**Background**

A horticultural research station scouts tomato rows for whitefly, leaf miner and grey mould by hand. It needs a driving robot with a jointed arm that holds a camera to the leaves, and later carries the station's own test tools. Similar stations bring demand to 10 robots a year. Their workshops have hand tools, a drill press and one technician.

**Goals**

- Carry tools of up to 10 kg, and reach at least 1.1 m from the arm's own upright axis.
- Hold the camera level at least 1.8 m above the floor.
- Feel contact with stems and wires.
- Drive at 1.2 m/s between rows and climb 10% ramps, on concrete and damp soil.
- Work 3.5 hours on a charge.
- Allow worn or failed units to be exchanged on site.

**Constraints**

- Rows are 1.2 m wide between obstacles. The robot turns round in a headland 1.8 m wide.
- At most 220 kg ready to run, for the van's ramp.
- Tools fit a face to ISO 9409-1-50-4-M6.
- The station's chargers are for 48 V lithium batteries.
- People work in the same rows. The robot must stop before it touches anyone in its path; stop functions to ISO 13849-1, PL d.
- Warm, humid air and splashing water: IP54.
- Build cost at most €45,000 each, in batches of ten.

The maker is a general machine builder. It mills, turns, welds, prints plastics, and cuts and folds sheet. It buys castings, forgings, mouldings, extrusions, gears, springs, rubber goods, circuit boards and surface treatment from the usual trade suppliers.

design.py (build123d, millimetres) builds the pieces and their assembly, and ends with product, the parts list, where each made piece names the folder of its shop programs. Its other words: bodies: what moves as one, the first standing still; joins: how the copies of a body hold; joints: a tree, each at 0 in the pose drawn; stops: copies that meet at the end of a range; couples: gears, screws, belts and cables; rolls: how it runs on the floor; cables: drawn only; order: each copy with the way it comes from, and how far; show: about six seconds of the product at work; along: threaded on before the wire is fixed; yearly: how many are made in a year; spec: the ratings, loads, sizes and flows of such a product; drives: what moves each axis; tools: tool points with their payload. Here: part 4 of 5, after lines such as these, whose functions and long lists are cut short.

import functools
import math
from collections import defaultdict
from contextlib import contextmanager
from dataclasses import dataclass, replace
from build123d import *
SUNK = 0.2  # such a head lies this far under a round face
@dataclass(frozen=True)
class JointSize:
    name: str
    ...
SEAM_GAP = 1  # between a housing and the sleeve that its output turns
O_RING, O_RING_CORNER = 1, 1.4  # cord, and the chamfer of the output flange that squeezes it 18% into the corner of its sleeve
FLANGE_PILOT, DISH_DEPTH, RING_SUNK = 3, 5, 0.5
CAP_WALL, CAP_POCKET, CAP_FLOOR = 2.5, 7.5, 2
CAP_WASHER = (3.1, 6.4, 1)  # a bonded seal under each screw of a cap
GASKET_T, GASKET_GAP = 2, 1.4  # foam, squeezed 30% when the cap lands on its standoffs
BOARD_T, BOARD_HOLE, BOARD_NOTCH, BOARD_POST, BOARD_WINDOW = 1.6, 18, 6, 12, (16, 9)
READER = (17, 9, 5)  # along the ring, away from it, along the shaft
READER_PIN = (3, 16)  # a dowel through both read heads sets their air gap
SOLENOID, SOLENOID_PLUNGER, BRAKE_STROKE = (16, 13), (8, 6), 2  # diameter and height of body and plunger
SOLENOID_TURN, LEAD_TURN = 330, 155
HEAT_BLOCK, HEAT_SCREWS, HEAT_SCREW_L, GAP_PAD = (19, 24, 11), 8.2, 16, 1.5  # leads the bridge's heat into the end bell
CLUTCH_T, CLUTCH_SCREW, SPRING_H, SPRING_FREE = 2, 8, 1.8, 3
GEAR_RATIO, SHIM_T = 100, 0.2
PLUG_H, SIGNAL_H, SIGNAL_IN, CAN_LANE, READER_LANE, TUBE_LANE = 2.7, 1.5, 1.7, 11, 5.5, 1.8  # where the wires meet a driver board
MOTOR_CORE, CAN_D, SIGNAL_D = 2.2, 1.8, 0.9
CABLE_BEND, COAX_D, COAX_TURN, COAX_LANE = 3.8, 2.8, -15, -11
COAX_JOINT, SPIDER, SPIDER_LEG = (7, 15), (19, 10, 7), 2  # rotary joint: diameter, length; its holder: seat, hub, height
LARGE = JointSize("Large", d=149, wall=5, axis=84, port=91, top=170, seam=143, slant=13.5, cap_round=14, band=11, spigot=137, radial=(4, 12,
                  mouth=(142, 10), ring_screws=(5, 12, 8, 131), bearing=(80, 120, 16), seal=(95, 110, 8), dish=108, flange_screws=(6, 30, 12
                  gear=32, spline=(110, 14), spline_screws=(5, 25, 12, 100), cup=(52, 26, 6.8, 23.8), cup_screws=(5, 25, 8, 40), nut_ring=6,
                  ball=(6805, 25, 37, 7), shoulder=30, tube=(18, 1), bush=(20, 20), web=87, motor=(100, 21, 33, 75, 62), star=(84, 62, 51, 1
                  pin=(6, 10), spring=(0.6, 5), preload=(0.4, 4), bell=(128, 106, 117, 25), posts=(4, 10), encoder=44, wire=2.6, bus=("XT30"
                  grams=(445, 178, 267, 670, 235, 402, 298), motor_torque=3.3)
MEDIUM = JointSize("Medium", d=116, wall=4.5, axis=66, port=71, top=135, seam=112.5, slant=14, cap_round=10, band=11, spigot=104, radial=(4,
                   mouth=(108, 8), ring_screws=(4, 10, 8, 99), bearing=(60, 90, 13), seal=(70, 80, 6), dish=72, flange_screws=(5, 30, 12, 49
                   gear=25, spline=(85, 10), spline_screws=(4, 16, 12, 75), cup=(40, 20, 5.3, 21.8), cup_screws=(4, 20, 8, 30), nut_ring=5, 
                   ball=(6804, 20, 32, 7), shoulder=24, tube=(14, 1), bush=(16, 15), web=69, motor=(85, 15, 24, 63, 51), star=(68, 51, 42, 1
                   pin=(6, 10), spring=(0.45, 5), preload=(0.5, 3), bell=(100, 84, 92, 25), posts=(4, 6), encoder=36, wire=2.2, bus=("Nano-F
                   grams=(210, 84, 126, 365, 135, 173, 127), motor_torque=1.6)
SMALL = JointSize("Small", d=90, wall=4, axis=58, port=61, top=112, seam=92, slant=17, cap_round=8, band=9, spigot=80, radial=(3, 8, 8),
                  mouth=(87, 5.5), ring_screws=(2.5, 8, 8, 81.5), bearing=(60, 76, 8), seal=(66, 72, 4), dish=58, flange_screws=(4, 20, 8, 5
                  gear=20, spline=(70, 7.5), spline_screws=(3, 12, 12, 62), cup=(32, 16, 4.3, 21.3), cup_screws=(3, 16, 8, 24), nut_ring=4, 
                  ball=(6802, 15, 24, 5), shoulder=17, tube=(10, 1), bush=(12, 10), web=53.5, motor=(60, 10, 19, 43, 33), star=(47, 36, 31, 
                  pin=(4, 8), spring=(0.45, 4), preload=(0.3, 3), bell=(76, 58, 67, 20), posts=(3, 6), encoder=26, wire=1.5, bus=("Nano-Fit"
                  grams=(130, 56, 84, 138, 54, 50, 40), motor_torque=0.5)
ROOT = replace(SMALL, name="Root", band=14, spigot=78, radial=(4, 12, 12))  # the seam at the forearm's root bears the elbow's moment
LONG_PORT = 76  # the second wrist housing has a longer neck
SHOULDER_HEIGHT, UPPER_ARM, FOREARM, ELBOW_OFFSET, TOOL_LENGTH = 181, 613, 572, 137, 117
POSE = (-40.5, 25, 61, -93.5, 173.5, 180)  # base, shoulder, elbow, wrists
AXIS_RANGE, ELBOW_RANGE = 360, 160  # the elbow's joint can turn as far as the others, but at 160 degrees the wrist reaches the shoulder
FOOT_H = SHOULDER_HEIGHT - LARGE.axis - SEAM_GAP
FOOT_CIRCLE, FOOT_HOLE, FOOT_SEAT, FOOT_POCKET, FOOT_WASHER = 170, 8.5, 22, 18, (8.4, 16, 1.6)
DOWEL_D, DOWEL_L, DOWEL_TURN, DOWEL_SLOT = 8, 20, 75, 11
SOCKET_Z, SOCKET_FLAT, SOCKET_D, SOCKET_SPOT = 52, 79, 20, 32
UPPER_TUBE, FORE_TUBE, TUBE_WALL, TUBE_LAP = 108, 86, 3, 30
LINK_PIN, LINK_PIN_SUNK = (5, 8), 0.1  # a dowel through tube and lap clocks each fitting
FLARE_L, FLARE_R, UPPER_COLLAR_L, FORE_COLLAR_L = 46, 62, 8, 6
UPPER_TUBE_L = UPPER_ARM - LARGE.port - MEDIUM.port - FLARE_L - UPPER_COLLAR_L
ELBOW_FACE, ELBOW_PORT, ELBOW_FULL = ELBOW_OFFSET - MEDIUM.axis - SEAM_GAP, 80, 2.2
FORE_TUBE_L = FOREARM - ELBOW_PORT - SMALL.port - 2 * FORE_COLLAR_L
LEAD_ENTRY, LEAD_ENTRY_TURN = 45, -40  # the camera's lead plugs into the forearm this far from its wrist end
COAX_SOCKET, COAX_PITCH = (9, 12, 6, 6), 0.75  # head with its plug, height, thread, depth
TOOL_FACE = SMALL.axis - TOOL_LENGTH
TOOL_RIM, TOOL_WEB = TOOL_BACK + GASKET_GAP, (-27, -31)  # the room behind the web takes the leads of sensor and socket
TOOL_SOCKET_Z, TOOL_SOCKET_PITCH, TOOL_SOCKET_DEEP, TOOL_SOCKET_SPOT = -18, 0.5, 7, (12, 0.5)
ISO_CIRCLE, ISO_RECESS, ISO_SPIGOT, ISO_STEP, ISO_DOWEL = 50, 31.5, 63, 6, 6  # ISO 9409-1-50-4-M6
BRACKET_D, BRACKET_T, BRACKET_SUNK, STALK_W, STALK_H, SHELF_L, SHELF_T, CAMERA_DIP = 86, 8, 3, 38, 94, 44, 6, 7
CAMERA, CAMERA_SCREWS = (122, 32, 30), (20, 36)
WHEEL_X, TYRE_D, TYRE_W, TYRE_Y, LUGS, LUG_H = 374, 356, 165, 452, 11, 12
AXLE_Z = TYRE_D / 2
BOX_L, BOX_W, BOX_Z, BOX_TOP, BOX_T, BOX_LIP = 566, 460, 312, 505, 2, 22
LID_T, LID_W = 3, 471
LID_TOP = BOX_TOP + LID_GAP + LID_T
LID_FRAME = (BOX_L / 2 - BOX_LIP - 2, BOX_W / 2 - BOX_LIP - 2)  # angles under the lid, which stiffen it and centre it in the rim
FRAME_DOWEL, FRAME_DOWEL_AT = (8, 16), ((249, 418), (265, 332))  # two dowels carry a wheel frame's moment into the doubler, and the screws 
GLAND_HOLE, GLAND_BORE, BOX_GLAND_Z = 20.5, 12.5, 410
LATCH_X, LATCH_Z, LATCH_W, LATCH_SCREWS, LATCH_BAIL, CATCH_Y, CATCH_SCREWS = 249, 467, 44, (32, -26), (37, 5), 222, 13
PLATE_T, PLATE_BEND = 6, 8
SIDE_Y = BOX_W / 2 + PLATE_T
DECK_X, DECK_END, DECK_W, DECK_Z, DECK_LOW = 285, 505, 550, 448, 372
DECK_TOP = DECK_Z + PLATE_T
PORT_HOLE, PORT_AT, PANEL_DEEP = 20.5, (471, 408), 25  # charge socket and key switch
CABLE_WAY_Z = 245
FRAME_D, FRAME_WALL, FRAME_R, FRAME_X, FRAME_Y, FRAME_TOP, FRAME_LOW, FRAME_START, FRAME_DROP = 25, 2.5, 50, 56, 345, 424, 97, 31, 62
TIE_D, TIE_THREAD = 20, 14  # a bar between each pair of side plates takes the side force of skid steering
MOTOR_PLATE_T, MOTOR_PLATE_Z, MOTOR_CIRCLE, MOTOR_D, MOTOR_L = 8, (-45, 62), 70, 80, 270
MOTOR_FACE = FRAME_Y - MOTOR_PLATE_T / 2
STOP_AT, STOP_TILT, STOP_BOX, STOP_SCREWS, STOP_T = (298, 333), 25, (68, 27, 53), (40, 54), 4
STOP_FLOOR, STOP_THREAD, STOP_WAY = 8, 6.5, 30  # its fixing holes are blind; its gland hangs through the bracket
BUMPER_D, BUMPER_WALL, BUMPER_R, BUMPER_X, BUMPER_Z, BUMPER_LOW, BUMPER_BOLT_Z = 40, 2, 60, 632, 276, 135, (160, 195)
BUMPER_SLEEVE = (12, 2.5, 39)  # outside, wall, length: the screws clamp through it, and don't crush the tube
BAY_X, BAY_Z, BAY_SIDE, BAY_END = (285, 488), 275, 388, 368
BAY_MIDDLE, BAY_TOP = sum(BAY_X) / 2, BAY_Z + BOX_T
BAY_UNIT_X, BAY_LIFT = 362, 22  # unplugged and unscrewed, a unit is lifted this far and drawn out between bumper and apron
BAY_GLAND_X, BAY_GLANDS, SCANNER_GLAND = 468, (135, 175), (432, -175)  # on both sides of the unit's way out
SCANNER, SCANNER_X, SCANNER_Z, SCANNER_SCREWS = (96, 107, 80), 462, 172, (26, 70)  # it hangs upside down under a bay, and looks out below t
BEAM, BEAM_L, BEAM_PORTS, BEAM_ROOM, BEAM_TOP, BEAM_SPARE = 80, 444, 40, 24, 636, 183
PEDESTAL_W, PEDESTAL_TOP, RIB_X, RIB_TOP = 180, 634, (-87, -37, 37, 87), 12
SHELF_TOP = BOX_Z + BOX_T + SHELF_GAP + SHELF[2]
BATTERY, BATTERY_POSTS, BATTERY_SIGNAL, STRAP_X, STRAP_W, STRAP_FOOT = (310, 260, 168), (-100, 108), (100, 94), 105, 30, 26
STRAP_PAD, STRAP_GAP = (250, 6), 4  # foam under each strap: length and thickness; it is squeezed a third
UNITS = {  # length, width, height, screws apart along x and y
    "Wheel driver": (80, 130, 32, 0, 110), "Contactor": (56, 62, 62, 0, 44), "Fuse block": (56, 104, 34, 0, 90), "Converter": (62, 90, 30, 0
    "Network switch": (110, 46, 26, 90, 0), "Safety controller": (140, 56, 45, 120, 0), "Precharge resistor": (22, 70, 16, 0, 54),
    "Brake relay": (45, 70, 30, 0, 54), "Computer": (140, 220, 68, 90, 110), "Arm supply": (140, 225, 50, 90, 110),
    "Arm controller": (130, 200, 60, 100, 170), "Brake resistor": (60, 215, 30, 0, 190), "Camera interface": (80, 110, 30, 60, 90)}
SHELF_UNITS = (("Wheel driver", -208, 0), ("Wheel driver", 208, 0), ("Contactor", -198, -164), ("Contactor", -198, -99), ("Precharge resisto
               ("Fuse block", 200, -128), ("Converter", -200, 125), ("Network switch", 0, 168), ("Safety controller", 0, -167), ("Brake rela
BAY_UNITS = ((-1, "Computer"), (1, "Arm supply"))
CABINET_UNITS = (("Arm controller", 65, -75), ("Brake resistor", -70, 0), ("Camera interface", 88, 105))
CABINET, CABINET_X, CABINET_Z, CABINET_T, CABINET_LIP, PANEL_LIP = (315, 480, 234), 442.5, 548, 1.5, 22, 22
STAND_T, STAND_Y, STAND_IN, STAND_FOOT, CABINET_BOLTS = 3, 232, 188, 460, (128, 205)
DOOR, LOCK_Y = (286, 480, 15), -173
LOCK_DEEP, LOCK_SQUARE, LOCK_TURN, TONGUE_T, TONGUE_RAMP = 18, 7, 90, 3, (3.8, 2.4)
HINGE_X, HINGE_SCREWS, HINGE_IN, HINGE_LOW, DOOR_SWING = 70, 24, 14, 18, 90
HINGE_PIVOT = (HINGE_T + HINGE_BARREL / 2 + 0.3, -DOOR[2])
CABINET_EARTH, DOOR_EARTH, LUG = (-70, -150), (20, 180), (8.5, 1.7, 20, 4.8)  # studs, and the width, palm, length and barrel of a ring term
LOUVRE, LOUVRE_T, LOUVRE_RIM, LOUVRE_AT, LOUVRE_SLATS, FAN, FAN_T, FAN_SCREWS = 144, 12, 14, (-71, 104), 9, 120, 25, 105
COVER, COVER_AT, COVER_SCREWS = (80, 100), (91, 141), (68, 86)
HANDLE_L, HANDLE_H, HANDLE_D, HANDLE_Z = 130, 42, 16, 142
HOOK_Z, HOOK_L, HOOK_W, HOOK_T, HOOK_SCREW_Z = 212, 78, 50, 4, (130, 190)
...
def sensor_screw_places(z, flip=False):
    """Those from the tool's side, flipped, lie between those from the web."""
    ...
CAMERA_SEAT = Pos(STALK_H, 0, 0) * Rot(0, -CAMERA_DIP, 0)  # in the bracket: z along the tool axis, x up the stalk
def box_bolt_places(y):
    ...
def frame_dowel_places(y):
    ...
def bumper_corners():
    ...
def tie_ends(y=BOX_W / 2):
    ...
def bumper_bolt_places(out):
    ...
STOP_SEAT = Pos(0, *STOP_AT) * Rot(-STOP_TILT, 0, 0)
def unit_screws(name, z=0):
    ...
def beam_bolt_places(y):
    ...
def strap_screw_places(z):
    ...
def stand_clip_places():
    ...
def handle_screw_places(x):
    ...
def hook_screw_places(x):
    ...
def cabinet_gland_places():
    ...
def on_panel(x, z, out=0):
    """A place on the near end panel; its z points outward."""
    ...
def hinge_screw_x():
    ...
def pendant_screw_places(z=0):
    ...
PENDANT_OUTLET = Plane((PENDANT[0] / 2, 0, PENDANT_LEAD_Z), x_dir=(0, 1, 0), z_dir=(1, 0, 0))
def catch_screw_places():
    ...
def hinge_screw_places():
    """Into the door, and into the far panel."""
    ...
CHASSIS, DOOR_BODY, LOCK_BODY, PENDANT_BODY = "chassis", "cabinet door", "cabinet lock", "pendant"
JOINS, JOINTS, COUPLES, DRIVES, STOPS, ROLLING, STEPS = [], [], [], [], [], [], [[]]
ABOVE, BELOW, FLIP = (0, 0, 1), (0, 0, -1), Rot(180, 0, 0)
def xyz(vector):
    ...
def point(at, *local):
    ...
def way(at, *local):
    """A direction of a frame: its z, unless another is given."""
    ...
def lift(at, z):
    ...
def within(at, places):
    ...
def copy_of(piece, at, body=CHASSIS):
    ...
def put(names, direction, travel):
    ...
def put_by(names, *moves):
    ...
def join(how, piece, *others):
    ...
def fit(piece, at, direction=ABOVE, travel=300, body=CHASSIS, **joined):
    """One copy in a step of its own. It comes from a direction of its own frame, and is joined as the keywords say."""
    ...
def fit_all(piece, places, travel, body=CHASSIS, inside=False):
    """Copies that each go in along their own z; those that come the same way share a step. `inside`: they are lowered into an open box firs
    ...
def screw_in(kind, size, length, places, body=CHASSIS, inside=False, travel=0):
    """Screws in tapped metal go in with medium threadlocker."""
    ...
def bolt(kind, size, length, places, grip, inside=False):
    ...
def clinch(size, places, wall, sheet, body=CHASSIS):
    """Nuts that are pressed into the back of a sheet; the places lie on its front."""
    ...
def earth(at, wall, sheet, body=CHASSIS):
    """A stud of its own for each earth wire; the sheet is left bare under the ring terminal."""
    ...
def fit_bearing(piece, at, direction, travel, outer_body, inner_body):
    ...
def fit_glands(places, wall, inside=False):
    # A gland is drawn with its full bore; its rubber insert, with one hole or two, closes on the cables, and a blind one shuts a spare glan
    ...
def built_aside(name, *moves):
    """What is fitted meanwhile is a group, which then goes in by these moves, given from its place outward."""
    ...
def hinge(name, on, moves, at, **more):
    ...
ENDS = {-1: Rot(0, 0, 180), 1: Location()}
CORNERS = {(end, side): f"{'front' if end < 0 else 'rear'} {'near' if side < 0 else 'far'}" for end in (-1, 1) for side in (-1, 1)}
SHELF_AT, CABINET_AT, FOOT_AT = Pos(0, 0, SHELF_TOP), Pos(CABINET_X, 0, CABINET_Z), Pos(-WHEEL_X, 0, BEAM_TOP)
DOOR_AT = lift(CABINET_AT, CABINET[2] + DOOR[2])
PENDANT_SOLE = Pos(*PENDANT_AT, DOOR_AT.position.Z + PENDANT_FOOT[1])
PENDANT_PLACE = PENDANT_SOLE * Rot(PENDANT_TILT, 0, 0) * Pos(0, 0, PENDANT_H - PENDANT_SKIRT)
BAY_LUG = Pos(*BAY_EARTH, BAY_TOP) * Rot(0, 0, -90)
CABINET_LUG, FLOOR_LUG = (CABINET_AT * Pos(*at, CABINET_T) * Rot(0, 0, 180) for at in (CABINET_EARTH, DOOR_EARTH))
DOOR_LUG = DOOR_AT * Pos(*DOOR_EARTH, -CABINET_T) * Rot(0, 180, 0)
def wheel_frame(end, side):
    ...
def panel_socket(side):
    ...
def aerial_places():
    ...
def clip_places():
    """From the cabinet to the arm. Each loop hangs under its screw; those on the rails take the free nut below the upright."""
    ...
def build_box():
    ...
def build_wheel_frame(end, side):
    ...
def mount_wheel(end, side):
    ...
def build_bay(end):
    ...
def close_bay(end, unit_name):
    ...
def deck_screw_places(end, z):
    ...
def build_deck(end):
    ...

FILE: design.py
def build_pedestal():
    with built_aside("pedestal", (0, 0, 300)):
        # The foot is bolted on first: it draws both beams into one plane, and the cheeks are then tightened to them
        beams = [fit("Beam", FOOT_AT * Rot(0, 0, turn) * Pos(BEAM / 2, 0, -BEAM / 2)) for turn in (0, 180)]
        for beam, at in zip(beams, within(FOOT_AT, circle_of(FOOT_CIRCLE, 2, -DOWEL_L / 2, DOWEL_TURN))):
            fit("Dowel", at, travel=40, press=beam)
        fit("Foot", FOOT_AT)
        fit_all("Washer M8", within(FOOT_AT, foot_bolt_places(FOOT_SEAT)), 80)
        screw_in("ISO4762", 8, 35, within(FOOT_AT, foot_bolt_places(FOOT_SEAT + FOOT_WASHER[2])))
        for side in (-1, 1):
            at = wheel_frame(-1, side)
            with built_aside(f"{CORNERS[-1, side]} cheek", (0, side * 100, 0)):
                plate = fit("Pedestal plate", at)
                for x in RIB_X:
                    fit("Pedestal rib", at * Pos(x, 0, 0), (0, 1, 1), 100, weld=plate)
                fit("Pedestal cap", at, travel=40, weld=plate)
            screw_in("ISO4762", 8, 25, within(at, beam_bolt_places(BEAM_L / 2 + PLATE_T)))
    screw_in("ISO4762", 6, 20, deck_screw_places(-1, DECK_TOP + PLATE_T))
    screw_in("ISO7380", 6, 8, within(FOOT_AT, corners(BEAM + BEAM_PORTS, 2 * BEAM_SPARE)))  # they close the spare fixing holes


def build_stop_station():
    seat = wheel_frame(-1, -1) * STOP_SEAT
    with built_aside("stop station", way(seat, 0, 0, 150)):
        put([copy_of(f"Stop station {part}", seat) for part in ("base", "lid", "head")], way(seat), 150)
        fit("Cable gland", seat * FLIP, travel=15)
    screw_in("ISO7380", 4, 10, [at * FLIP for at in within(seat, corners(*STOP_SCREWS, -STOP_T)[1:3])])


def build_cabinet():
    at, t = CABINET_AT, CABINET_T
    fit("Near stand", Location())
    with built_aside("far stand", (0, 0, 300)):
        clinch(4, stand_clip_places(), STAND_T, fit("Far stand", Location()))
    screw_in("ISO4762", 6, 16, deck_screw_places(1, DECK_TOP + STAND_T))
    with built_aside("cabinet", (0, 0, 300)):
        shell = fit("Cabinet shell", at)
        for lug in (CABINET_LUG, FLOOR_LUG):
            earth(lug, t, shell)
        cover, far = at * on_panel(*COVER_AT), at * Rot(0, 0, 180)
        for end in (at, far):
            for turn in (0, 180):
                fit("Corner post", end * Pos(0, 0, CABINET[2] / 2) * Rot(0, turn, 0), (0, 1, 0), 40, weld=shell)
        for name, end, size, nuts in (("Near panel", at, 3, within(cover, corners(*COVER_SCREWS))),
                                      ("Far panel", far, 4, [far * on_panel(x, CABINET[2] - HINGE_LOW) for x in hinge_screw_x()])):
            with built_aside(name.lower(), way(end, 0, -60, 0)):
                clinch(size, nuts, t, fit(name, end, weld=shell))
        for end in (at, far):
            fit("Door sill", end, travel=40, weld=[shell, "Far panel-1" if end is at else "Near panel-1"])
        for end in (at, far):
            vent = end * on_panel(*LOUVRE_AT)
            fit("Filter mat", vent, travel=40)
            fit("Louvre", vent, travel=40)
            if end is at:  # air leaves a fan past its struts: the near one draws it in, the far one blows it out
                fit("Fan", lift(vent, -t - FAN_T), BELOW, 60)
            else:
                fit("Fan", lift(vent, -t) * FLIP, ABOVE, 60)
            screw_in("TAPPING", 3.5, 32, [p * FLIP for p in within(vent, corners(FAN_SCREWS, FAN_SCREWS, -t - FAN_T))])
        fit("Cover plate", cover, travel=40)
        screw_in("ISO7380", 3, 6, within(cover, corners(*COVER_SCREWS, t)))
        for name, x, y in CABINET_UNITS:
            fit(name, at * Pos(x, y, t))
            screw_in("ISO7380", 4, 10, [p * FLIP for p in within(at * Pos(x, y), unit_screws(name))])
        fit("Handle", at * Pos(-CABINET[0] / 2, 0, HANDLE_Z), (-1, 0, 0), 60)
        screw_in("ISO7380", 5, 10, within(at, handle_screw_places(t - CABINET[0] / 2)), inside=True)
        fit("Cable hook", at * Pos(CABINET[0] / 2, 0, 0), (1, 0, 0), 60)
        bolt("ISO7380", 5, 14, within(at, hook_screw_places(CABINET[0] / 2 + HOOK_T)), HOOK_T + t, inside=True)
        fit_glands(within(at, cabinet_gland_places()), t, inside=True)
    bolt("ISO7380", 6, 14, within(at, corners(2 * CABINET_BOLTS[0], 2 * CABINET_BOLTS[1], t)), t + STAND_T)


def build_door():
    t, lock = CABINET_T, DOOR_AT * Pos(0, LOCK_Y, 0)
    with built_aside("door", (0, 17, 0), (0, 0, 100)):
        door = fit("Cabinet door", DOOR_AT, body=DOOR_BODY)
        clinch(4, within(DOOR_AT, [(x, DOOR[1] / 2 - HINGE_IN, 0) for x in hinge_screw_x()]), t, door, DOOR_BODY)
        earth(DOOR_LUG, t, door, DOOR_BODY)
        fit("Door seal", lift(DOOR_AT, -t), BELOW, 30, DOOR_BODY, glue=door)
        turning = [copy_of("Lock", lock, DOOR_BODY), copy_of("Lock insert", lock, LOCK_BODY)]
        put(turning, ABOVE, 40)
        fit("Lock nut M20", lift(lock, -t) * FLIP, travel=30, body=DOOR_BODY)
        fit("Lock tongue", lift(lock, -LOCK_DEEP), BELOW, 30, LOCK_BODY)
        screw_in("ISO7380", 5, 8, [lift(lock, -LOCK_DEEP - TONGUE_T) * FLIP], LOCK_BODY)
    for x in (-1, 1):
        at = DOOR_AT * Pos(x * HINGE_X, DOOR[1] / 2, 0)
        leaves = [copy_of("Fixed hinge leaf", at), copy_of("Moving hinge leaf", at, DOOR_BODY)]
        put(leaves, (0, 1, 1), 40)
        for places, body in zip(hinge_screw_places(), (DOOR_BODY, CHASSIS)):
            screw_in("ISO7380", 4, 8, within(at, places), body)
    hinge(DOOR_BODY, CHASSIS, DOOR_BODY, facing(point(at, 0, *HINGE_PIVOT), (-1, 0, 0)), range=[0, DOOR_SWING], after={LOCK_BODY: LOCK_TURN}, holds_by=leaves)
    hinge(LOCK_BODY, DOOR_BODY, LOCK_BODY, lock, range=[0, LOCK_TURN], holds_by=turning)
    STOPS.extend([{"joint": DOOR_BODY, "at": DOOR_SWING, "between": leaves}, *({"joint": LOCK_BODY, "at": end, "between": turning} for end in (0, LOCK_TURN))])


def build_pendant():
    """It lies on the cabinet's door, and is lifted off before the door is opened."""
    at, body = PENDANT_PLACE, PENDANT_BODY
    with built_aside("pendant shells", (0, 0, 100)):
        front = fit("Pendant front", at, body=body)
        tape = fit("Screen tape", at * Pos(SCREEN_X, 0, PENDANT_SKIRT - PENDANT_WALL), BELOW, 40, body, glue=front)
        fit("Touch screen", at * Pos(SCREEN_X, 0, -SCREEN_TAPE), BELOW, 40, body, glue=tape)
        for parts, nut_name, place in ((("Pendant stop button", "Pendant stop head"), "Panel nut M16", PENDANT_STOP), (("Power button",), "Panel nut M12", PENDANT_POWER)):
            put([copy_of(part, at * Pos(*place, PENDANT_SKIRT), body) for part in parts], way(at), 40)
            fit(nut_name, at * Pos(*place, PENDANT_SKIRT - PENDANT_WALL) * FLIP, travel=30, body=body)
        back = fit("Pendant back", at, BELOW, 60, body)
        screw_in("TAPPING", 2.9, 9.5, [p * FLIP for p in within(at, pendant_screw_places(-PENDANT_FLOOR))], body)
        fit("Strain relief bush", at * PENDANT_OUTLET.location, travel=30, body=body, snap=back)
        for foot in within(PENDANT_SOLE * Pos(SCREEN_X, 0, 0), corners(*PENDANT_FEET)):
            fit("Rubber foot", foot, BELOW, 20, body, glue=back)
    JOINTS.append({"name": body, "type": "slide", "on": DOOR_BODY, "moves": body, "at": xyz(PENDANT_SOLE.position), "axis": list(ABOVE), "range": [0, 100], "loose": True})


def close_box():
    fit("Battery", SHELF_AT)
    for end, name in ((-1, "front"), (1, "rear")):
        at = SHELF_AT * Pos(end * STRAP_X, 0, 0)
        with built_aside(f"{name} strap", (0, 0, 200)):
            strap = fit("Battery strap", at)
            fit("Battery pad", lift(at, BATTERY[2] + STRAP_GAP), BELOW, 200, glue=strap)
    screw_in("ISO4762", 5, 8, within(SHELF_AT, strap_screw_places(BOX_T)))
    latches = [Plane((x * LATCH_X, side * SIDE_Y, LATCH_Z), x_dir=(-side, 0, 0), z_dir=(0, side, 0)).location for x, side in CORNERS]
    with built_aside("lid", (0, 0, 40), (0, -600, 0)):
        under = Pos(0, 0, LID_TOP - LID_T)
        lid = fit("Lid", under)
        fit("Lid seal", under, BELOW, 30, glue=lid)
        for end in ENDS.values():
            fit("Short lid stiffener", under * end * Pos(LID_FRAME[0], 0, 0), BELOW, 40, glue=lid)
            fit("Long lid stiffener", under * end * Rot(0, 0, 90) * Pos(LID_FRAME[1], 0, 0), BELOW, 40, glue=lid)
        for at in latches:
            fit("Latch catch", at, (0, 1, 1), 30)
        screw_in("ISO7380", 3, 5, [p for at in latches for p in within(at, catch_screw_places())])
    for at in latches:
        parts = [copy_of(f"Latch {part}", at) for part in ("base", "lever", "bail")]
        put_by(parts, way(at, 0, 6, 0), way(at, 0, 0, 40))
        join("linked", *parts[1:])
        screw_in("ISO7380", 4, 6, within(at, [(x * LATCH_SCREWS[0] / 2, LATCH_SCREWS[1], 1.5) for x in (-1, 1)]))


def build_chassis():
    build_box()
    for corner in CORNERS:
        build_wheel_frame(*corner)
    screw_in("ISO7380", 8, 16, box_bolt_places(SIDE_Y))
    for end in ENDS:
        tie = Pos(end * WHEEL_X, 0, FRAME_LOW)
        fit("Cross tie", tie, (end, 0, 0), 400)
        screw_in("ISO4017", 10, PLATE_T + TIE_THREAD, within(tie, tie_ends(SIDE_Y)))
    for side, name in ((-1, "Charge socket"), (1, "Key switch")):
        fit(name, panel_socket(side), travel=60)
        fit("Lock nut M20", lift(panel_socket(side), -PLATE_T) * FLIP, travel=30)
    for end in ENDS:
        build_deck(end)
    for k, at in enumerate(frame_dowel_places(SIDE_Y)):
        plate = f"{'Front' if k < 4 else 'Rear'} side plate-{k // 2 % 2 + 1}"
        fit("Frame dowel", lift(at, -FRAME_DOWEL[1]), travel=30, press=[plate, "Box-1", f"Box doubler-{k // 2 + 1}"])
    for end in ENDS:
        build_bay(end)
    nose = Pos(-BUMPER_X, 0, 0)
    with built_aside("bumper", (-100, 0, 0)):
        bumper = fit("Bumper", nose)
        join("weld", bumper, *fit_all("Bumper sleeve", within(nose, bumper_bolt_places(0)), 50))
        join("press", bumper, *fit_all("Tube plug", [nose * Pos(0, y, z) * FLIP for y, z in bumper_corners()[::3]], 30))
    screw_in("ISO7380", 6, 45, within(nose, bumper_bolt_places(BUMPER_SLEEVE[2])))
    build_pedestal()
    for end, unit_name in BAY_UNITS:
        close_bay(end, unit_name)
    build_stop_station()
    for corner in CORNERS:
        mount_wheel(*corner)
    close_box()
    build_cabinet()
    fit_all("Cable clip", clip_places(), 30)
    screw_in("ISO7380", 4, 10, [lift(at, CLIP_LEGS) for at in clip_places()])
    build_door()
    build_pendant()


# ---- Arm
@dataclass(frozen=True)
class ArmAxis:
    name: str
    size: JointSize
    housing: str
    at: Location  # the housing
    turned: Location  # the output
    held: str  # the body of the housing
    driven: str  # the body of the output
    port: float


def arm_axes():
    """The base and shoulder housings ride on their own outputs; the other four stand on the link before."""
    base_out = lift(FOOT_AT, FOOT_H + SEAM_GAP)
    base = base_out * Rot(0, 0, POSE[0] - 90)
    shoulder_out = base * port_frame(LARGE, LARGE.port)
    shoulder = shoulder_out * Rot(0, 0, 180 + POSE[1])
    elbow = shoulder * Pos(UPPER_ARM, 0, LARGE.axis - MEDIUM.axis) * Rot(0, 0, 180)
    elbow_out = elbow * Rot(0, 0, 180 + POSE[2])
    first = elbow_out * Pos(FOREARM, 0, SMALL.axis - SEAM_GAP - ELBOW_FACE) * Rot(0, 180, 0)
    second = first * Rot(0, 0, POSE[3]) * port_frame(SMALL, LONG_PORT).inverse()
    third = second * Rot(0, 0, POSE[4]) * port_frame(SMALL, SMALL.port).inverse()
    return (ArmAxis("base", LARGE, "Large housing", base, base_out, "shoulder link", CHASSIS, LARGE.port),
            ArmAxis("shoulder", LARGE, "Large housing", shoulder, shoulder_out, "upper arm", "shoulder link", LARGE.port),
            ArmAxis("elbow", MEDIUM, "Medium housing", elbow, elbow_out, "upper arm", "forearm", MEDIUM.port),
            ArmAxis("wrist 1", SMALL, "Small housing", first, first * Rot(0, 0, POSE[3]), "forearm", "wrist link 1", SMALL.port),
            ArmAxis("wrist 2", SMALL, "Long housing", second, second * Rot(0, 0, POSE[4]), "wrist link 1", "wrist link 2", LONG_PORT),
            ArmAxis("wrist 3", SMALL, "Small housing", third, third * Rot(0, 0, POSE[5]), "wrist link 2", "tool", SMALL.port))


AXES = BASE, SHOULDER, ELBOW, WRIST_1, WRIST_2, WRIST_3 = arm_axes()
ELBOW_AT = lift(ELBOW.turned, -SEAM_GAP - ELBOW_FACE)
FOREARM_AT = ELBOW_AT * ELBOW_SLEEVES[1][1]
FORE_TUBE_AT = lift(FOREARM_AT, FORE_COLLAR_L - SEAM_GAP)
ARM_SOCKET_AT = FOOT_AT * Plane((0, SOCKET_FLAT, SOCKET_Z), x_dir=(1, 0, 0), z_dir=(0, 1, 0)).location
BRACKET_AT = lift(WRIST_3.turned, TOOL_FACE) * FLIP


def port_of(axis):
    return axis.at * port_frame(axis.size, axis.port)

def build_joint(axis, direction):
    s, at, turned, held, driven = axis.size, axis.at, axis.turned, axis.held, axis.driven
    spun, clutch, pin, name = f"{axis.name} rotor", f"{axis.name} clutch", f"{axis.name} brake", s.name
    with built_aside(f"{axis.name} joint", Vector(direction) * 250):
        case = fit(axis.housing, at, body=held)
        motor = [fit(f"{name} stator", lift(at, s.stack_z), body=held, glue=case)]
        with built_aside(f"{axis.name} gear", way(at, 0, 0, -s.top)):  # meshed on the bench: the flexspline while it is round, the wave generator last
            fit(f"{name} circular spline", lift(at, s.spline_z), body=held)
            cup = fit(f"{name} flexspline", lift(turned, s.hub_back), BELOW, 60, driven)
            fit(f"{name} nut ring", lift(turned, s.hub_back + s.cup[2]), travel=60, body=driven, glue=cup)
            cam = fit(f"{name} wave generator", lift(at, s.spline_z), travel=60, body=spun)
        size, length, count, circle = s.spline_screws
        screw_in("ISO4762", size, length, within(at, circle_of(circle, count, s.spline_z, flip=True)), held)
        with built_aside(spun, way(at, 0, 0, s.top)):  # drawn into the wave generator by a bolt and a sleeve through the flexspline's bore, so that no ball takes the force
            shaft = fit(f"{name} motor shaft", at, body=spun)
            fit(f"{name} tube bush", lift(at, s.bush_z), travel=60, body=spun, press=shaft)
            motor.append(fit(f"{name} rotor", lift(at, s.stack_z), BELOW, body=spun, glue=shaft))
            slipping = [fit(f"{name} clutch spring", lift(at, s.spring_z), travel=40, body=spun), fit(f"{name} brake star", lift(at, s.star_z), travel=40, body=clutch)]
            fit(f"{name} clutch plate", lift(at, s.star_top), travel=40, body=spun)
            screw_in("ISO10642", 3, CLUTCH_SCREW, within(at, circle_of(s.star[4], 3, s.star_top + CLUTCH_T)), spun)
            front, rear = (fit_bearing(f"{name} motor bearing", lift(at, z), side, 50, held, spun) for z, side in ((s.front_z, BELOW), (s.rear_z, ABOVE)))
        join("press", shaft, front[1], rear[1], cam)
        join("glue", case, front[0])
        fit(f"{name} preload washer", lift(at, s.rear_z + s.ball[3]), travel=40, body=held)
        bell = fit(f"{name} end bell", at, body=held)
        fit("Lead grommet", at * lead_place(s), travel=20, body=held, press=bell)
        screw_in("ISO4762", 3, s.bell[3], within(at, circle_of(s.bell[2], s.posts[0], s.bell_top)), held)
        with built_aside(f"{axis.name} output", way(at, 0, 0, -s.top)):  # its bearing slides into the housing, and leads the hub's pilot into the flexspline
            hub = fit(f"{name} output hub", turned, body=driven)
            tube = fit(f"{name} cable tube", turned, body=driven, glue=hub)
            fit_bearing(f"{name} output bearing", lift(at, s.bearing_z), BELOW, 50, held, driven)
            fit(f"{name} friction shim", lift(turned, s.hub_back - SHIM_T), body=driven)
        screw_in("ISO4762", *s.cup_screws[:2], within(turned, cup_screw_places(s, s.cup_screw_z)), driven)
        ring = fit(f"{name} clamp ring", at, BELOW, body=held)
        fit(f"{name} output seal", lift(at, RING_SUNK), BELOW, body=held, press=ring)
        screw_in("ISO4762", *s.ring_screws[:2], within(at, ring_screw_places(s, s.ring_z)), held)
        flange = fit(f"{name} output flange", turned, BELOW, body=driven)
        size, length, count, circle = s.flange_screws
        screw_in("ISO4762", size, length, within(turned, circle_of(circle, count, s.dish_z, flip=True)), driven)
        fit(f"{name} O-ring", lift(turned, O_RING / 2 - SEAM_GAP - s.band), BELOW, 20, driven)
        if s is not SMALL:  # once the wires are through
            with built_aside(f"{axis.name} coax joint", way(at, 0, 0, -40)):
                spider = fit("Coax spider", lift(turned, s.spider_z), body=driven, glue=flange)
                fit("Coax joint", lift(turned, s.spider_z), travel=30, body=driven, glue=spider)
        fit(f"{name} motor encoder ring", lift(at, s.magnet_z), body=spun, glue=shaft)
        fit(f"{name} output encoder ring", lift(at, s.magnet_z + READER[2]), body=driven, glue=tube)
        fit("Reader pin", at * reader_place(s, s.tube_top - READER_PIN[1]), travel=30, body=held, press=bell)
        for level in range(2):
            fit("Encoder reader", at * reader_place(s, s.bell_top + level * READER[2]), body=held)
        screw_in("ISO7380", 2.5, 16, within(at, reader_screw_places(s, s.tube_top)), held)
        seat = at * solenoid_place(s, s.solenoid_z)
        brake = copy_of("Small brake solenoid" if s is SMALL else "Brake solenoid", seat, held), copy_of(f"{name} brake pin", seat, pin)
        put(brake, way(at), 60)
        posts = within(at, cap_screw_places(s, s.bell_top))
        fit_all(f"Standoff {BOARD_POST}", posts, 20, held)
        if s is not SMALL:
            block = fit("Heat block", at * heat_block_place(s), travel=60, body=held)
            screw_in("ISO10642", 3, HEAT_SCREW_L, within(at, heat_screw_places(s, HEAT_BLOCK[2] - SUNK)), held)
            fit("Gap pad", lift(at * heat_block_place(s), HEAT_BLOCK[2]), travel=60, body=held, glue=block)
        board = fit(f"{name} driver board", lift(at, s.board_z), body=held)
        fit(f"{name} wire guide", at, travel=20, body=held, snap=board)
        fit_all(f"Standoff {s.posts[1]}", [lift(p, BOARD_POST + BOARD_T) for p in posts], 20, held)
    riding = axis in (BASE, SHOULDER)
    middle = -POSE[2] if axis is ELBOW else 0
    swing = ELBOW_RANGE if axis is ELBOW else AXIS_RANGE
    hinge(axis.name, *((driven, held) if riding else (held, driven)), at, range=[middle - swing, middle + swing])
    hinge(spun, held, spun, at)
    hinge(clutch, spun, clutch, at, holds_by=slipping)
    COUPLES.append({"follows": spun, "drive": axis.name, "ratio": GEAR_RATIO if riding else -GEAR_RATIO, "between": [cam, cup], "unit": True})
    DRIVES.append({"joint": axis.name, "by": motor, "rated": s.rated, "peak": s.peak, "speed": s.speed, "brake": True})
    JOINTS.append({"name": pin, "type": "slide", "on": held, "moves": pin, "at": xyz(seat.position), "axis": way(at, *BELOW), "range": [0, BRAKE_STROKE], "holds_by": list(brake)})
    STOPS.extend({"joint": pin, "at": end, "between": list(brake)} for end in (0, BRAKE_STROKE))
    return case


def close_seam(s, at, body):
    """The ring of screws that holds a sleeve on a flange or a collar, and the band that covers them."""
    screw_in("ISO10642", *s.radial[:2], [lift(p, -SUNK) for p in within(at, radial_places(s, s.seat))], body)
    STEPS[-1].append({"put": [copy_of(f"{s.name} seam band", at, body)], "in_place": "opened"})


def close_cap(axis, case):
    s, at, body = axis.size, axis.at, axis.held
    fit(f"{s.name} cap gasket", at * seam_plane(s).location, travel=60, body=body, glue=case)
    fit(f"{s.name} cap", at, travel=80, body=body)
    seats = within(at, cap_screw_places(s, s.boss_z + CAP_FLOOR))
    fit_all("Sealing washer", seats, 20, body)
    screw_in("ISO7380", 3, 8, [lift(seat, CAP_WASHER[2]) for seat in seats], body)


def build_link(name, body, start, parts, tube_at, end, sizes):
    """A tube with an end fitting bonded and dowelled into each end; it goes into the sleeve at `start`."""
    with built_aside(name, way(start, 0, 0, 100)):
        tube = fit(parts[1], tube_at, body=body)
        for piece, at, pin in zip(parts[::2], (start, end), within(tube_at, tube_pin_places(*sizes))):
            fitting = fit(piece, at, BELOW, 60, body, glue=tube)
            fit("Link pin", lift(pin, -LINK_PIN[1] - LINK_PIN_SUNK), travel=20, body=body, press=fitting)


def build_tool():
    at, body = WRIST_3.turned, WRIST_3.driven
    with built_aside("tool end", way(at, 0, 0, -100)):
        case = fit("Tool housing", at, body=body)
        fit("Tool socket", at * TOOL_SOCKET_AT, travel=20, body=body)  # screwed in while its leads hang free; they are plugged to the sensor through the open back
        fit("Force sensor", at, BELOW, 60, body)
        screw_in("ISO4762", 4, 12, within(at, sensor_screw_places(TOOL_WEB[0])), body)
        fit("Tool gasket", lift(at, TOOL_RIM - GASKET_T), BELOW, 20, body, glue=case)
        fit("Tool flange", at, BELOW, 60, body)
        screw_in("ISO10642", 4, 20, within(at, sensor_screw_places(TOOL_FACE + SUNK, flip=True)), body)
    close_seam(SMALL, at, body)
    bracket = fit("Camera bracket", BRACKET_AT, travel=60, body=body)
    for seat in within(BRACKET_AT, circle_of(ISO_CIRCLE, 4, 0, 45)):
        fit("Bracket sleeve", seat, travel=20, body=body, press=bracket)
    screw_in("ISO4762", 6, 12, within(BRACKET_AT, circle_of(ISO_CIRCLE, 4, BRACKET_T - BRACKET_SUNK, 45)), body)
    fit("Camera", BRACKET_AT * CAMERA_SEAT, (1, 0, 0), 60, body)
    screw_in("ISO4762", 3, 10, within(BRACKET_AT * CAMERA_SEAT, [facing((-SHELF_T, 0, z), (-1, 0, 0)) for z in CAMERA_SCREWS]), body)


def build_arm():
    put([copy_of(f"Arm {part}", ARM_SOCKET_AT) for part in ("socket", "plug")], way(ARM_SOCKET_AT), 80)
    cases = [build_joint(BASE, way(BASE.at))]
    close_seam(LARGE, BASE.turned, CHASSIS)
    cases.append(build_joint(SHOULDER, way(SHOULDER.at)))
    close_seam(LARGE, SHOULDER.turned, SHOULDER.driven)
    flare = port_of(SHOULDER)
    build_link("upper arm link", ELBOW.held, flare, ("Shoulder flare", "Upper arm tube", "Upper collar"), lift(flare, FLARE_L - SEAM_GAP), port_of(ELBOW), (UPPER_TUBE, UPPER_TUBE_L))
    close_seam(LARGE, flare, ELBOW.held)
    cases.append(build_joint(ELBOW, way(flare)))
    close_seam(MEDIUM, port_of(ELBOW), ELBOW.held)
    fit("Forearm elbow", ELBOW_AT, BELOW, 100, ELBOW.driven)
    close_seam(MEDIUM, ELBOW.turned, ELBOW.driven)
    build_link("forearm link", ELBOW.driven, FOREARM_AT, ("Root collar", "Forearm tube", "Forearm collar"), FORE_TUBE_AT, port_of(WRIST_1), (FORE_TUBE, FORE_TUBE_L))
    fit("Camera socket", FORE_TUBE_AT * LEAD_ENTRY_AT, travel=20, body=ELBOW.driven)
    close_seam(ROOT, FOREARM_AT, ELBOW.driven)
    for axis in (WRIST_1, WRIST_2, WRIST_3):
        cases.append(build_joint(axis, way(port_of(axis), *BELOW)))
        close_seam(SMALL, port_of(axis), axis.held)
    build_tool()
    for axis, case in zip(AXES, cases):
        close_cap(axis, case)


build_chassis()
build_arm()


# ---- Cables. Each is given by its corners, as (body, point); a bare point lies on the chassis.
CABLES = []
RED, BLACK, BLUE, GREY, ORANGE, GREEN = (f"{colour} rubber" for colour in ("red", "black", "blue", "grey", "orange", "green"))


def cable(d, finish, *route, bend=0):
    """Each corner is rounded to four diameters, or to `bend` where the cable hangs free."""
    stops = [(body, Vector(at)) for body, at in (stop if len(stop) == 2 else (CHASSIS, stop) for stop in route)]
    legs = [b - a for (_, a), (_, b) in zip(stops, stops[1:])]
    ways = [leg.normalized() for leg in legs]
    needs = [0] + [max(bend, CABLE_BEND * d) * math.tan(math.radians(a.get_angle(b)) / 2) for a, b in zip(ways, ways[1:])] + [0]
    shares = [min(1, (leg.length - 1) / (a + b or 1)) for leg, a, b in zip(legs, needs, needs[1:])]
    points = [(*stops[0], ways[0])]
    for k, (body, at) in enumerate(stops[1:-1]):
        run = needs[k + 1] * min(shares[k], shares[k + 1])
        points += [(body, at - ways[k] * run, ways[k]), (body, at + ways[k + 1] * run, ways[k + 1])] if run > 0.5 else [(body, at, ways[k])]
    points.append((*stops[-1], ways[-1]))
    CABLES.append({"d": d, "finish": finish, "through": [[body, xyz(at), xyz(direction)] for body, at, direction in points]})


def on_housing(axis, *points):
    return [(axis.held, point(axis.at, *p)) for p in points]


def plug_back(s, name, z):
    x, y, _ = board_plugs(s)[name][1].position
    return x, y, z


def inner_run(axis, lane):
    """From a plug beside the board's hole to the mouth of the cable tube. The power wires run in the outer lanes, the bus pair in lane 0."""
    s = axis.size
    if lane:
        return on_housing(axis, (lane, s.bus[2], s.wire_z), (lane, -TUBE_LANE / 2, s.wire_z))
    x, y, z = plug_back(s, "tube bus", s.wire_z)
    return on_housing(axis, (x, y, z), (x, TUBE_LANE, z), (0, TUBE_LANE, z))


def outer_run(axis, lane):
    """From a plug at the board's notch, down past the end bell, to the middle of the port."""
    s = axis.size
    x, y, z = plug_back(s, "port power" if lane else "port bus", s.wire_z)
    y += lane
    rim = math.sqrt(s.gap_r ** 2 - y ** 2)
    return on_housing(axis, (x, y, z), (rim, y, z), (rim, y, s.port_top - 2 * (not lane)), (s.drop_x, y, s.step_z + 2), (s.drop_x, lane, s.axis))


def past_spider(axis, side, d, start):
    """From the height `start` in the output's frame, between two legs of the spider and along the rotary joint, into the cable tube."""
    s, angle = axis.size, 60 * side or 180
    wide, narrow = ((inside + d) / 2 + 0.3 for inside in (SPIDER[1], COAX_JOINT[0]))
    return [(axis.driven, point(axis.turned, *polar(r, angle, z))) for r, z in ((wide, start), (wide, s.spider_z + SPIDER[2]), (narrow, s.hub_z - 3))]


def on_output(axis, *heights):
    return [(axis.driven, point(axis.turned, 0, 0, z)) for z in heights]


def coax_run(axis):
    """The camera's coax comes from its rotary joint up the cable tube, crosses the board and goes down to the port."""
    s = axis.size
    (x, y, _), z = polar(s.gap_r, COAX_TURN), s.wire_z + COAX_D / 2
    return on_housing(axis, (0, 0, s.spider_z + COAX_JOINT[1]), (0, -COAX_D, z), (s.board_flat / 2, COAX_LANE, z), (x, y, z), (x, y, s.port_top - 3),
                      (s.drop_x, y, s.step_z + 2), (s.drop_x, -COAX_D, s.axis + COAX_D))


def wire_joint(axis):
    """Flat leads from the motor, up through the board's window, and from brake and encoders, up round its rim."""
    s, top = axis.size, axis.size.board_z + BOARD_T + SIGNAL_H
    x, y, _ = lead_place(s).position
    cable(s.core, GREY, *on_housing(axis, (x, y, s.winding_top), (x, y, s.wire_z), plug_back(s, "motor", s.wire_z)))
    low = s.solenoid_z + SOLENOID[1] / 2
    cable(SIGNAL_D, RED, *on_housing(axis, *[polar(r, SOLENOID_TURN, z) for r, z in ((s.star[5] + SOLENOID[0] / 2, low), (s.rim_r, low), (s.rim_r, top))], plug_back(s, "brake", top)))
    for level, name in enumerate(("motor encoder", "output encoder")):
        end, low = plug_back(s, name, top), s.bell_top + (level + 0.7) * READER[2]
        x, rim = end[0], math.sqrt(s.rim_r ** 2 - end[0] ** 2)
        cable(SIGNAL_D, GREY, *on_housing(axis, (x, s.reader_r + READER[1] / 2, low), (x, rim, low), (x, rim, top), end))


def wire_arm():
    for axis in AXES:
        wire_joint(axis)
    in_foot, in_port = SOCKET_Z - FOOT_H - SEAM_GAP, LARGE.drop_x - LARGE.port - SEAM_GAP  # where the wires turn towards the base's and the shoulder's output
    for side, finish in ((-1, RED), (0, BLUE), (1, BLACK)):
        large, medium, small = ((s.wire if side else CAN_D, side * (s.wire + CAN_D + 0.4) / 2) for s in (LARGE, MEDIUM, SMALL))
        d, y = large
        cable(d, finish, point(ARM_SOCKET_AT, y, 0, -14), *past_spider(BASE, side, d, in_foot), *inner_run(BASE, y)[::-1])
        cable(d, finish, *outer_run(BASE, y)[:-1], *past_spider(SHOULDER, side, d, in_port), *inner_run(SHOULDER, y)[::-1])
        d, y = medium
        cable(d, finish, *outer_run(SHOULDER, y), *outer_run(ELBOW, -y)[::-1])
        d, y = small
        cable(d, finish, *inner_run(ELBOW, y), *past_spider(ELBOW, side, d, -MEDIUM.band)[::-1], (ELBOW.driven, point(ELBOW_AT, 0, y, 0)), *outer_run(WRIST_1, y)[::-1])
        cable(d, finish, *inner_run(WRIST_1, y), *outer_run(WRIST_2, y)[::-1])
        cable(d, finish, *inner_run(WRIST_2, y), *outer_run(WRIST_3, y)[::-1])
        cable(d, finish, *inner_run(WRIST_3, y), (WRIST_3.driven, point(WRIST_3.turned, 0, y, TOOL_WEB[1] + 2)))
    boss = [point(WRIST_3.turned, 0, -7, z) for z in (TOOL_SOCKET_Z, TOOL_WEB[1] + 2)]
    cable(3, GREY, *[(WRIST_3.driven, at) for at in (point(WRIST_3.turned * TOOL_SOCKET_AT, 0, 0, -TOOL_SOCKET_DEEP), *boss)])
    # The camera's lead hangs outside the wrist, 490 long. While it is plugged in, the controller keeps wrists 1 and 3 within 45 degrees of this pose and wrist 2 from 0 to 90,
    # where its ends are at most 420 apart. Past that it snaps off its socket at 40 N, before it can tear.
    camera, entry = BRACKET_AT * CAMERA_SEAT, FORE_TUBE_AT * LEAD_ENTRY_AT
    outside = [(WRIST_3.driven, point(camera, 8, 0, z)) for z in (-4, -18)] + on_housing(WRIST_3, (-40, 70, 50), (30, 42, 160))
    forearm = lift(FORE_TUBE_AT, FORE_TUBE_L - LEAD_ENTRY) * Rot(0, 0, LEAD_ENTRY_TURN)
    cable(COAX_D, BLACK, *outside, *[(ELBOW.driven, at) for at in (point(forearm, 70, 0, 40), point(forearm, 70, 0, 0), point(entry, 0, 0, COAX_SOCKET[1]))])
    inside = [(ELBOW.driven, at) for at in (point(entry, 0, 0, -COAX_SOCKET[3]), point(forearm, 10, 0, 0), point(ELBOW_AT, COAX_D, 0, COAX_D))]
    # Inside the arm it runs from rotary joint to rotary joint, and isn't twisted. Each length has a snap plug of 3.5 mm at both ends
    cable(COAX_D, BLACK, *inside, *on_output(ELBOW, -MEDIUM.band - COAX_JOINT[1], MEDIUM.spider_z))
    cable(COAX_D, BLACK, *coax_run(ELBOW), *coax_run(SHOULDER)[::-1])
    cable(COAX_D, BLACK, *coax_run(BASE)[:-1], *on_output(SHOULDER, in_port, LARGE.spider_z))
    cable(COAX_D, BLACK, *on_output(BASE, LARGE.spider_z, in_foot + 4), point(ARM_SOCKET_AT, 0, -4, -14))


def unit_top(units, floor, k):
    """Gives points on top of the k-th of these units, from the place beside its middle."""
    name, x, y = units[k]
    return lambda dx, dy: tuple(point(floor, x + dx, y + dy, UNITS[name][2]))


def bay_lead(end, name):
    """Gives the way from a socket on the outer face of a bay's unit, out towards the cover and up to a level."""
    face = end * (BAY_UNIT_X + UNITS[name][0] / 2)
    return lambda y, level=BOX_GLAND_Z, high=35: [(face, y, BAY_TOP + high), (end * BAY_GLAND_X, y, BAY_TOP + high), (end * BAY_GLAND_X, y, level)]


def over(z, start, *rest):
    """Up from a terminal to height z, by way of the points between, and down to the other terminal."""
    return [start, *[(p[0], p[1], z) for p in (start, *rest)], rest[-1]]


def coil(x, d, turns):
    """Spare cable that hangs on the cabinet's hook; it begins and ends on the far side."""
    top, loop = CABINET_Z + HOOK_Z + d / 2 + 1, []
    for k in range(turns):
        wide, low, here = COIL[0] + 9 * (k % 3), top - COIL[1] - 17 * (k % 2), x + k * (d + 1)
        loop += [(here + 5 * k, wide, top - 150), (here, 70, top), (here, -70, top), (here + 5 * k, -wide, top - 150), (here + 5 * k + 4, 25 - wide, low), (here + 5 * k + 9, wide - 25, low)]
    return loop

def wire_chassis():
    front, rear, first, second, precharge, fuse, converter, network, safety, relay = (unit_top(SHELF_UNITS, SHELF_AT, k) for k in range(len(SHELF_UNITS)))
    controller, resistor, interface = (unit_top(CABINET_UNITS, lift(CABINET_AT, CABINET_T), k) for k in range(len(CABINET_UNITS)))
    computer, supply = (bay_lead(end, name) for end, name in BAY_UNITS)
    board = [safety(x, 16) for x in (-50, -25, 0, 25, 50)]  # stop station, key, supply, contactors, cabinet
    z, high, post_x, post_y = BOX_GLAND_Z, SHELF_TOP + BATTERY_POSTS[1], BATTERY[0] / 2 + 6, BATTERY_POSTS[0]

    def down_to(end, level=z):
        return [(end[0], end[1], level), end]

    def wall(end, y):
        return [(end * (BOX_L / 2 + 45), y, z), (end * (BOX_L / 2 - 35), y, z)]

    for end, side in CORNERS:  # wheel motors
        y, start, driver = side * BAY_GLANDS[1], side * (MOTOR_FACE - MOTOR_L + 12), front if end < 0 else rear
        cable(8, ORANGE, *[(end * (WHEEL_X + MOTOR_D / 2 + out), start, AXLE_Z) for out in (-2, 22)], (end * BAY_GLAND_X, y, AXLE_Z), (end * BAY_GLAND_X, y, z - 25),
              wall(end, side * 60)[0], *down_to(driver(end * 28, side * 60)))
    # 48 V
    cable(6, RED, (post_x, post_y - 6, high), *down_to(fuse(12, 22), high))
    cable(6, RED, *over(high, fuse(12, -30), first(18, 6)))
    cable(6, RED, *over(high - 12, first(-18, -8), second(-18, -20)))
    cable(6, RED, *over(high - 12, second(18, 5), front(-10, -40)))
    for dy, terminal in ((-18, second(-22, -8)), (18, second(22, 18))):
        cable(2.5, RED, *over(z - 10, precharge(8, dy), terminal))
    cable(6, RED, *over(high, front(25, 40), (-183, 145), (183, 145), rear(-25, 40)))
    cable(6, BLACK, (post_x, post_y + 6, high), *down_to(fuse(-14, 34), high))
    cable(6, BLACK, *over(high - 12, fuse(22, 44), rear(-13, -30)))
    cable(6, BLACK, *over(high + 10, rear(-13, 30), (195, 155), (-195, 155), front(13, 30)))
    cable(8, BLACK, *down_to(fuse(-12, 18))[::-1], wall(1, -110)[0], *supply(20)[::-1])
    cable(5, BLACK, *over(high + 14, fuse(-12, -20), (-175, -150), converter(25, -30)))
    cable(6, BLACK, point(panel_socket(-1), 0, 0, -PANEL_DEEP), (-PORT_AT[0], -110, z), *wall(-1, -110), (-205, post_y, high), (-post_x, post_y, high))
    # 24 V, bus and network
    cable(4, GREY, *over(z - 14, converter(25, 0), (-170, -175), (board[2][0], -175), board[2]))
    cable(4, GREY, *over(z - 14, converter(20, 35), network(-30, -12)))
    cable(4, GREY, *down_to(converter(-25, -30))[::-1], (-225, 3, z), wall(-1, 3)[0], *computer(25)[::-1])
    cable(4, BLUE, *down_to(front(-25, -3))[::-1], wall(-1, -3)[0], *computer(-25)[::-1])
    cable(4, BLUE, *over(z - 25, front(25, 55), (-165, 140), (165, 140), rear(-25, 55)))
    cable(6, BLUE, *computer(90), *wall(-1, 110), (-200, 180, z), *down_to(network(-30, 12)))
    for at in aerial_places():
        cable(3, BLACK, point(at, 0, 0, -PLATE_T - 4), point(at, 0, 0, -28), *computer(at.position.Y / 3, DECK_TOP - 28, 55)[::-1])
    # stop circuit
    seat, way_in, low = wheel_frame(-1, -1) * STOP_SEAT, CABLE_WAY_Z, BAY_Z - 50
    cable(6, BLACK, point(seat, 0, 0, STOP_FLOOR), point(seat, 0, 0, -40), (-WHEEL_X, -SIDE_Y - 45, way_in), (-WHEEL_X, -190, way_in), (-420, -BAY_GLANDS[0], low),
          *[(-BAY_GLAND_X, -BAY_GLANDS[0], level) for level in (low, z)], *wall(-1, -157), *down_to(board[0]))
    for end, across in ((-1, [(-SCANNER_GLAND[0], -150, z + 22), *wall(-1, -163)]), (1, wall(1, -160))):  # scanners
        x, eye = SCANNER_GLAND[0], SCANNER_Z - SCANNER[2] / 4
        corner_points = (x + 10, -SCANNER[1] / 2, eye), (*SCANNER_GLAND, eye), (*SCANNER_GLAND, z + 22)
        cable(6, BLACK, *[point(ENDS[end], *at) for at in corner_points], *across, *down_to(safety(end * 62, -16)))
    for end, driver in ((-1, front), (1, rear)):  # safe torque off
        cable(4, GREY, *over(z - 18, safety(end * 62, 0), (end * 164, -167), (end * 164, -60), driver(-end * 20, -15)))
    cable(4, GREY, *over(z - 7, safety(10, -20), (178, -187), (178, 60), relay(-12, -12)))  # the brake relay's coils and feedback
    cable(4, GREY, *over(z - 32, converter(20, 20), (-120, 147), relay(-12, 20)))  # 24 V through its contacts to the brake inputs
    cable(4, GREY, *over(z - 20, relay(12, -15), rear(12, 40)))
    cable(4, GREY, *over(z - 5, relay(12, 12), (-165, 137), front(5, 45)))
    signal = (-post_x, BATTERY_SIGNAL[0], SHELF_TOP + BATTERY_SIGNAL[1])
    cable(3, GREY, point(panel_socket(1), 0, 0, -PANEL_DEEP), (-PORT_AT[0], 163, z), *wall(-1, 163), (-200, *signal[1:]), signal)
    cable(6, BLACK, point(panel_socket(1), 0, 0, -PANEL_DEEP), (-PORT_AT[0], 158, z), *wall(-1, 158), (-166, 158, z), (-166, -142, z), (board[1][0] - 25, -142, z), *down_to(board[1]))
    cable(4, GREY, *over(z + 8, board[3], (-150, -185), first(18, -22)))
    cable(4, GREY, *over(z + 13, safety(25, 24), (-150, -137), second(18, -22)))
    cable(4, BLUE, *over(z - 14, safety(45, -16), (163, -170), (163, 150), network(30, -14)))
    # to the cabinet, and in it
    wall_x, level = CABINET_X + CABINET[0] / 2, CABINET_Z + CABINET_GLAND_Z

    def up_to_cabinet(y, gland_y):
        return [(BAY_GLAND_X, y, z), (BAY_GLAND_X, y, low - 10), (wall_x - 40, y, low - 10), (wall_x + 55, gland_y, DECK_Z), (wall_x + 55, gland_y, level), (wall_x - 50, gland_y, level)]

    cable(8, BLACK, *supply(-65), *up_to_cabinet(-BAY_GLANDS[0], CABINET_GLANDS[0]), *down_to(controller(-45, -90), level))
    for dy, finish, start, end in ((-3, GREY, [*down_to(board[4])[::-1], (172, -145, z), (172, 107, z)], controller(-45, 85)),
                                   (3, BLUE, [*down_to(network(30, 0))[::-1], (200, 168, z), (220, 113, z)], interface(-25, -20))):
        cable(5, finish, *start, *wall(1, 110 + dy)[::-1], *up_to_cabinet(BAY_GLANDS[0] + dy, CABINET_GLANDS[2] + dy), *down_to(end, level))
    cable(5, GREY, *over(level + 10, controller(-50, 20), resistor(20, -30)))
    cable(4, GREY, *over(level + 10, controller(10, 92), interface(-10, -45)))  # 24 V and Ethernet
    cable(COAX_D, BLACK, (480, CABINET_GLANDS[3], level), *down_to(interface(-28, 20), level))  # out of the arm's cable
    for end, start in ((CABINET_AT, controller(-55, -70)), (CABINET_AT * Rot(0, 0, 180), controller(-58, 60))):
        fan = end * on_panel(*LOUVRE_AT)
        cable(3, BLACK, *down_to(start, level + LOUVRE_AT[1] - CABINET_GLAND_Z)[::-1], point(fan, 0, 0, -CABINET_T - FAN_T - 30), point(fan, 0, 0, -CABINET_T - FAN_T))
    # earth
    def from_lug(at, rise):
        return [point(at, x, 0, LUG[3] / 2 + up) for x, up in ((LUG[2] - LUG[0] / 2, 0), (35, 0), (35, rise))]

    for end, lead in ((-1, computer), (1, supply)):
        wire = from_lug(ENDS[end] * BAY_LUG, 25)
        cable(3, GREEN, *wire, lead(wire[-1][1], high=wire[-1][2] - BAY_TOP)[0])
    cable(3, GREEN, *from_lug(CABINET_LUG, 80), *down_to(controller(-55, -50), CABINET_Z + CABINET_T + LUG[3] / 2 + 80))
    cable(3, GREEN, *from_lug(FLOOR_LUG, 60), point(FLOOR_LUG, 35, 130, 130), *[(DOOR_BODY, at) for at in from_lug(DOOR_LUG, 30)[::-1]])
    # the arm's and the pendant's cable, with their spare length on the hook
    arm_y, pendant_y, far = CABINET_GLANDS[3], CABINET_GLANDS[1], DECK_W / 2 + 12
    on_stand, _, on_rail, _ = (point(at, -CLIP_REACH, 0, CLIP_RISE)[1:] for at in clip_places())
    cable(ARM_CABLE, BLACK, *down_to(controller(-50, 90), level + 50)[::-1], (480, arm_y, level), (wall_x + 90, arm_y, level), (wall_x + 90, 235, level - 150), (wall_x + 30, 60, level - 190),
          *coil(wall_x + 12, ARM_CABLE, 3), (wall_x + 30, *on_stand), (335, *on_stand), (LATCH_X, far + 25, DECK_Z + 15), (125, *on_rail), (-125, *on_rail), (-200, far, DECK_Z - 20),
          (-268, far - 20, DECK_Z + 92), (-268, 129, BEAM_TOP - 50), point(ARM_SOCKET_AT, 106, 0, 50), point(ARM_SOCKET_AT, 62, 0, 50), bend=70)
    module = [SCREEN_X + side * SCREEN_BOX[0] / 2 for side in (-1, 1)]
    (x, y), side, low = PENDANT_STOP, SCREEN_BOX[1] / 2 + 7, PENDANT_LEAD_Z
    stop_lead = (x, y + 8, -3), (x, y + 40, low), (module[0] - 5, side, low), (module[1] + 10, side, low), (module[1] + 10, PENDANT_LEAD / 2, low)
    cable(2.5, GREY, *[(PENDANT_BODY, point(PENDANT_PLACE, *at)) for at in stop_lead])  # four cores of their own in the pendant's lead
    cable(2.5, GREY, *[(PENDANT_BODY, point(PENDANT_PLACE, *at)) for at in ((PENDANT_POWER[0] + 6, PENDANT_POWER[1], -2), (module[0], SCREEN_BOX[1] / 2 - 10, -4))])
    cable(PENDANT_LEAD, BLACK, *[(PENDANT_BODY, point(PENDANT_PLACE, u, 0, PENDANT_LEAD_Z)) for u in (module[1], PENDANT[0] / 2 + 30)], (wall_x + 105, -10, 825),
          (wall_x + 112, -70, 640), (wall_x + 80, -110, 470),
          (wall_x + 70, 90, 450), *coil(wall_x + 50, PENDANT_LEAD, 2)[:-1], (wall_x + 90, -70, 480), (wall_x + 90, pendant_y, level),
          *down_to(controller(40, pendant_y + 70), level), bend=70)


wire_arm()
wire_chassis()


# ---- List of pieces
ALU, CAST, SHEET_ALU, STEEL, SHEET, NYLON = "aluminium 6061-T6", "aluminium A356", "aluminium 5052-H32", "mild steel S235", "steel DC01", "PA12"
ARM_GREY, CAP_BLUE, WHITE, CABINET_GREY, BLACK_COAT = "#8a8d8f paint", "#8fc3e6 paint", "#e4e8e6 paint", "#8b8e90 paint", "black paint"
JOINT_PIECES = {"housing": (CAST, ARM_GREY), "clamp ring": ("steel C45", "zinc steel"), "output flange": (ALU, "aluminium"), "output hub": ("aluminium 7075-T6", "aluminium"),
                "nut ring": ("steel C45", "steel"), "cable tube": ("stainless steel 304", "steel"), "motor shaft": ("steel C45", "steel"), "brake star": ("spring steel", "steel"),
                "clutch plate": ("steel C45", "steel"), "end bell": (ALU, "aluminium"),
                "driver board": ("FR4", "green plastic"), "cap": (NYLON, CAP_BLUE), "cap gasket": ("foam", "dark grey rubber"), "seam band": ("rubber EPDM", "black rubber")}
MADE = {f"{s.name} {name}": how for s in (LARGE, MEDIUM, SMALL) for name, how in JOINT_PIECES.items()}
for names, how in (
        ("Long housing, Forearm elbow", (CAST, ARM_GREY)),
        ("Foot, Shoulder flare, Upper arm tube, Upper collar, Forearm tube, Forearm collar, Tool housing, Tool flange, Axle housing", (ALU, "aluminium")),
        ("Camera bracket, Louvre", (NYLON, "black plastic")),
        ("Box, Seal ledge, Side rail", (SHEET, WHITE)),
        ("Upright", (STEEL, WHITE)),
        ("Lid", (SHEET_ALU, WHITE)),
        ("Lid seal", ("foam", "black rubber")),
        ("Shelf, Bay tray, Long lid stiffener, Short lid stiffener", (SHEET_ALU, "aluminium")),
        ("Front side plate, Rear side plate, Frame tube, Motor plate, Deck ledge, Cross tie, Stop bracket, Bumper, Bumper sleeve, Pedestal plate, Pedestal rib, Near stand, Far stand, Cable hook",
         (STEEL, BLACK_COAT)),
        ("Deck", (SHEET_ALU, "aluminium")),
        ("Battery strap", (SHEET, "zinc steel")),
        ("Beam", ("aluminium 6063-T6", "aluminium")),
        ("Axle", ("steel C45", "steel")),
        ("Hub", (ALU, "#c0281e paint")),
        ("Cabinet shell, Near panel, Far panel, Cabinet door, Cover plate", (SHEET, CABINET_GREY)),
        ("Pendant front", (NYLON, CAP_BLUE)),
        ("Pendant back", (NYLON, CABINET_GREY)),
        ("Root collar, Heat block", (ALU, "aluminium")),
        ("Root seam band", JOINT_PIECES["seam band"]),
        ("Box doubler", (STEEL, WHITE)),
        ("Pedestal cap", (STEEL, BLACK_COAT)),
        ("Corner post", (SHEET, CABINET_GREY)),
        ("Door sill", (SHEET, CABINET_GREY)),
        ("Door seal", ("foam", "black rubber")),
        ("Large wire guide, Medium wire guide, Small wire guide, Coax spider", (NYLON, "black plastic")),
        ("Tool gasket", JOINT_PIECES["cap gasket"]),
        ("Bay cheek, Bay cover", (SHEET_ALU, "aluminium")),
        ("Scanner hanger", (SHEET, "zinc steel")),
        ("Battery pad, Screen tape", ("foam", "black rubber"))):
    MADE.update(dict.fromkeys(names.split(", "), how))
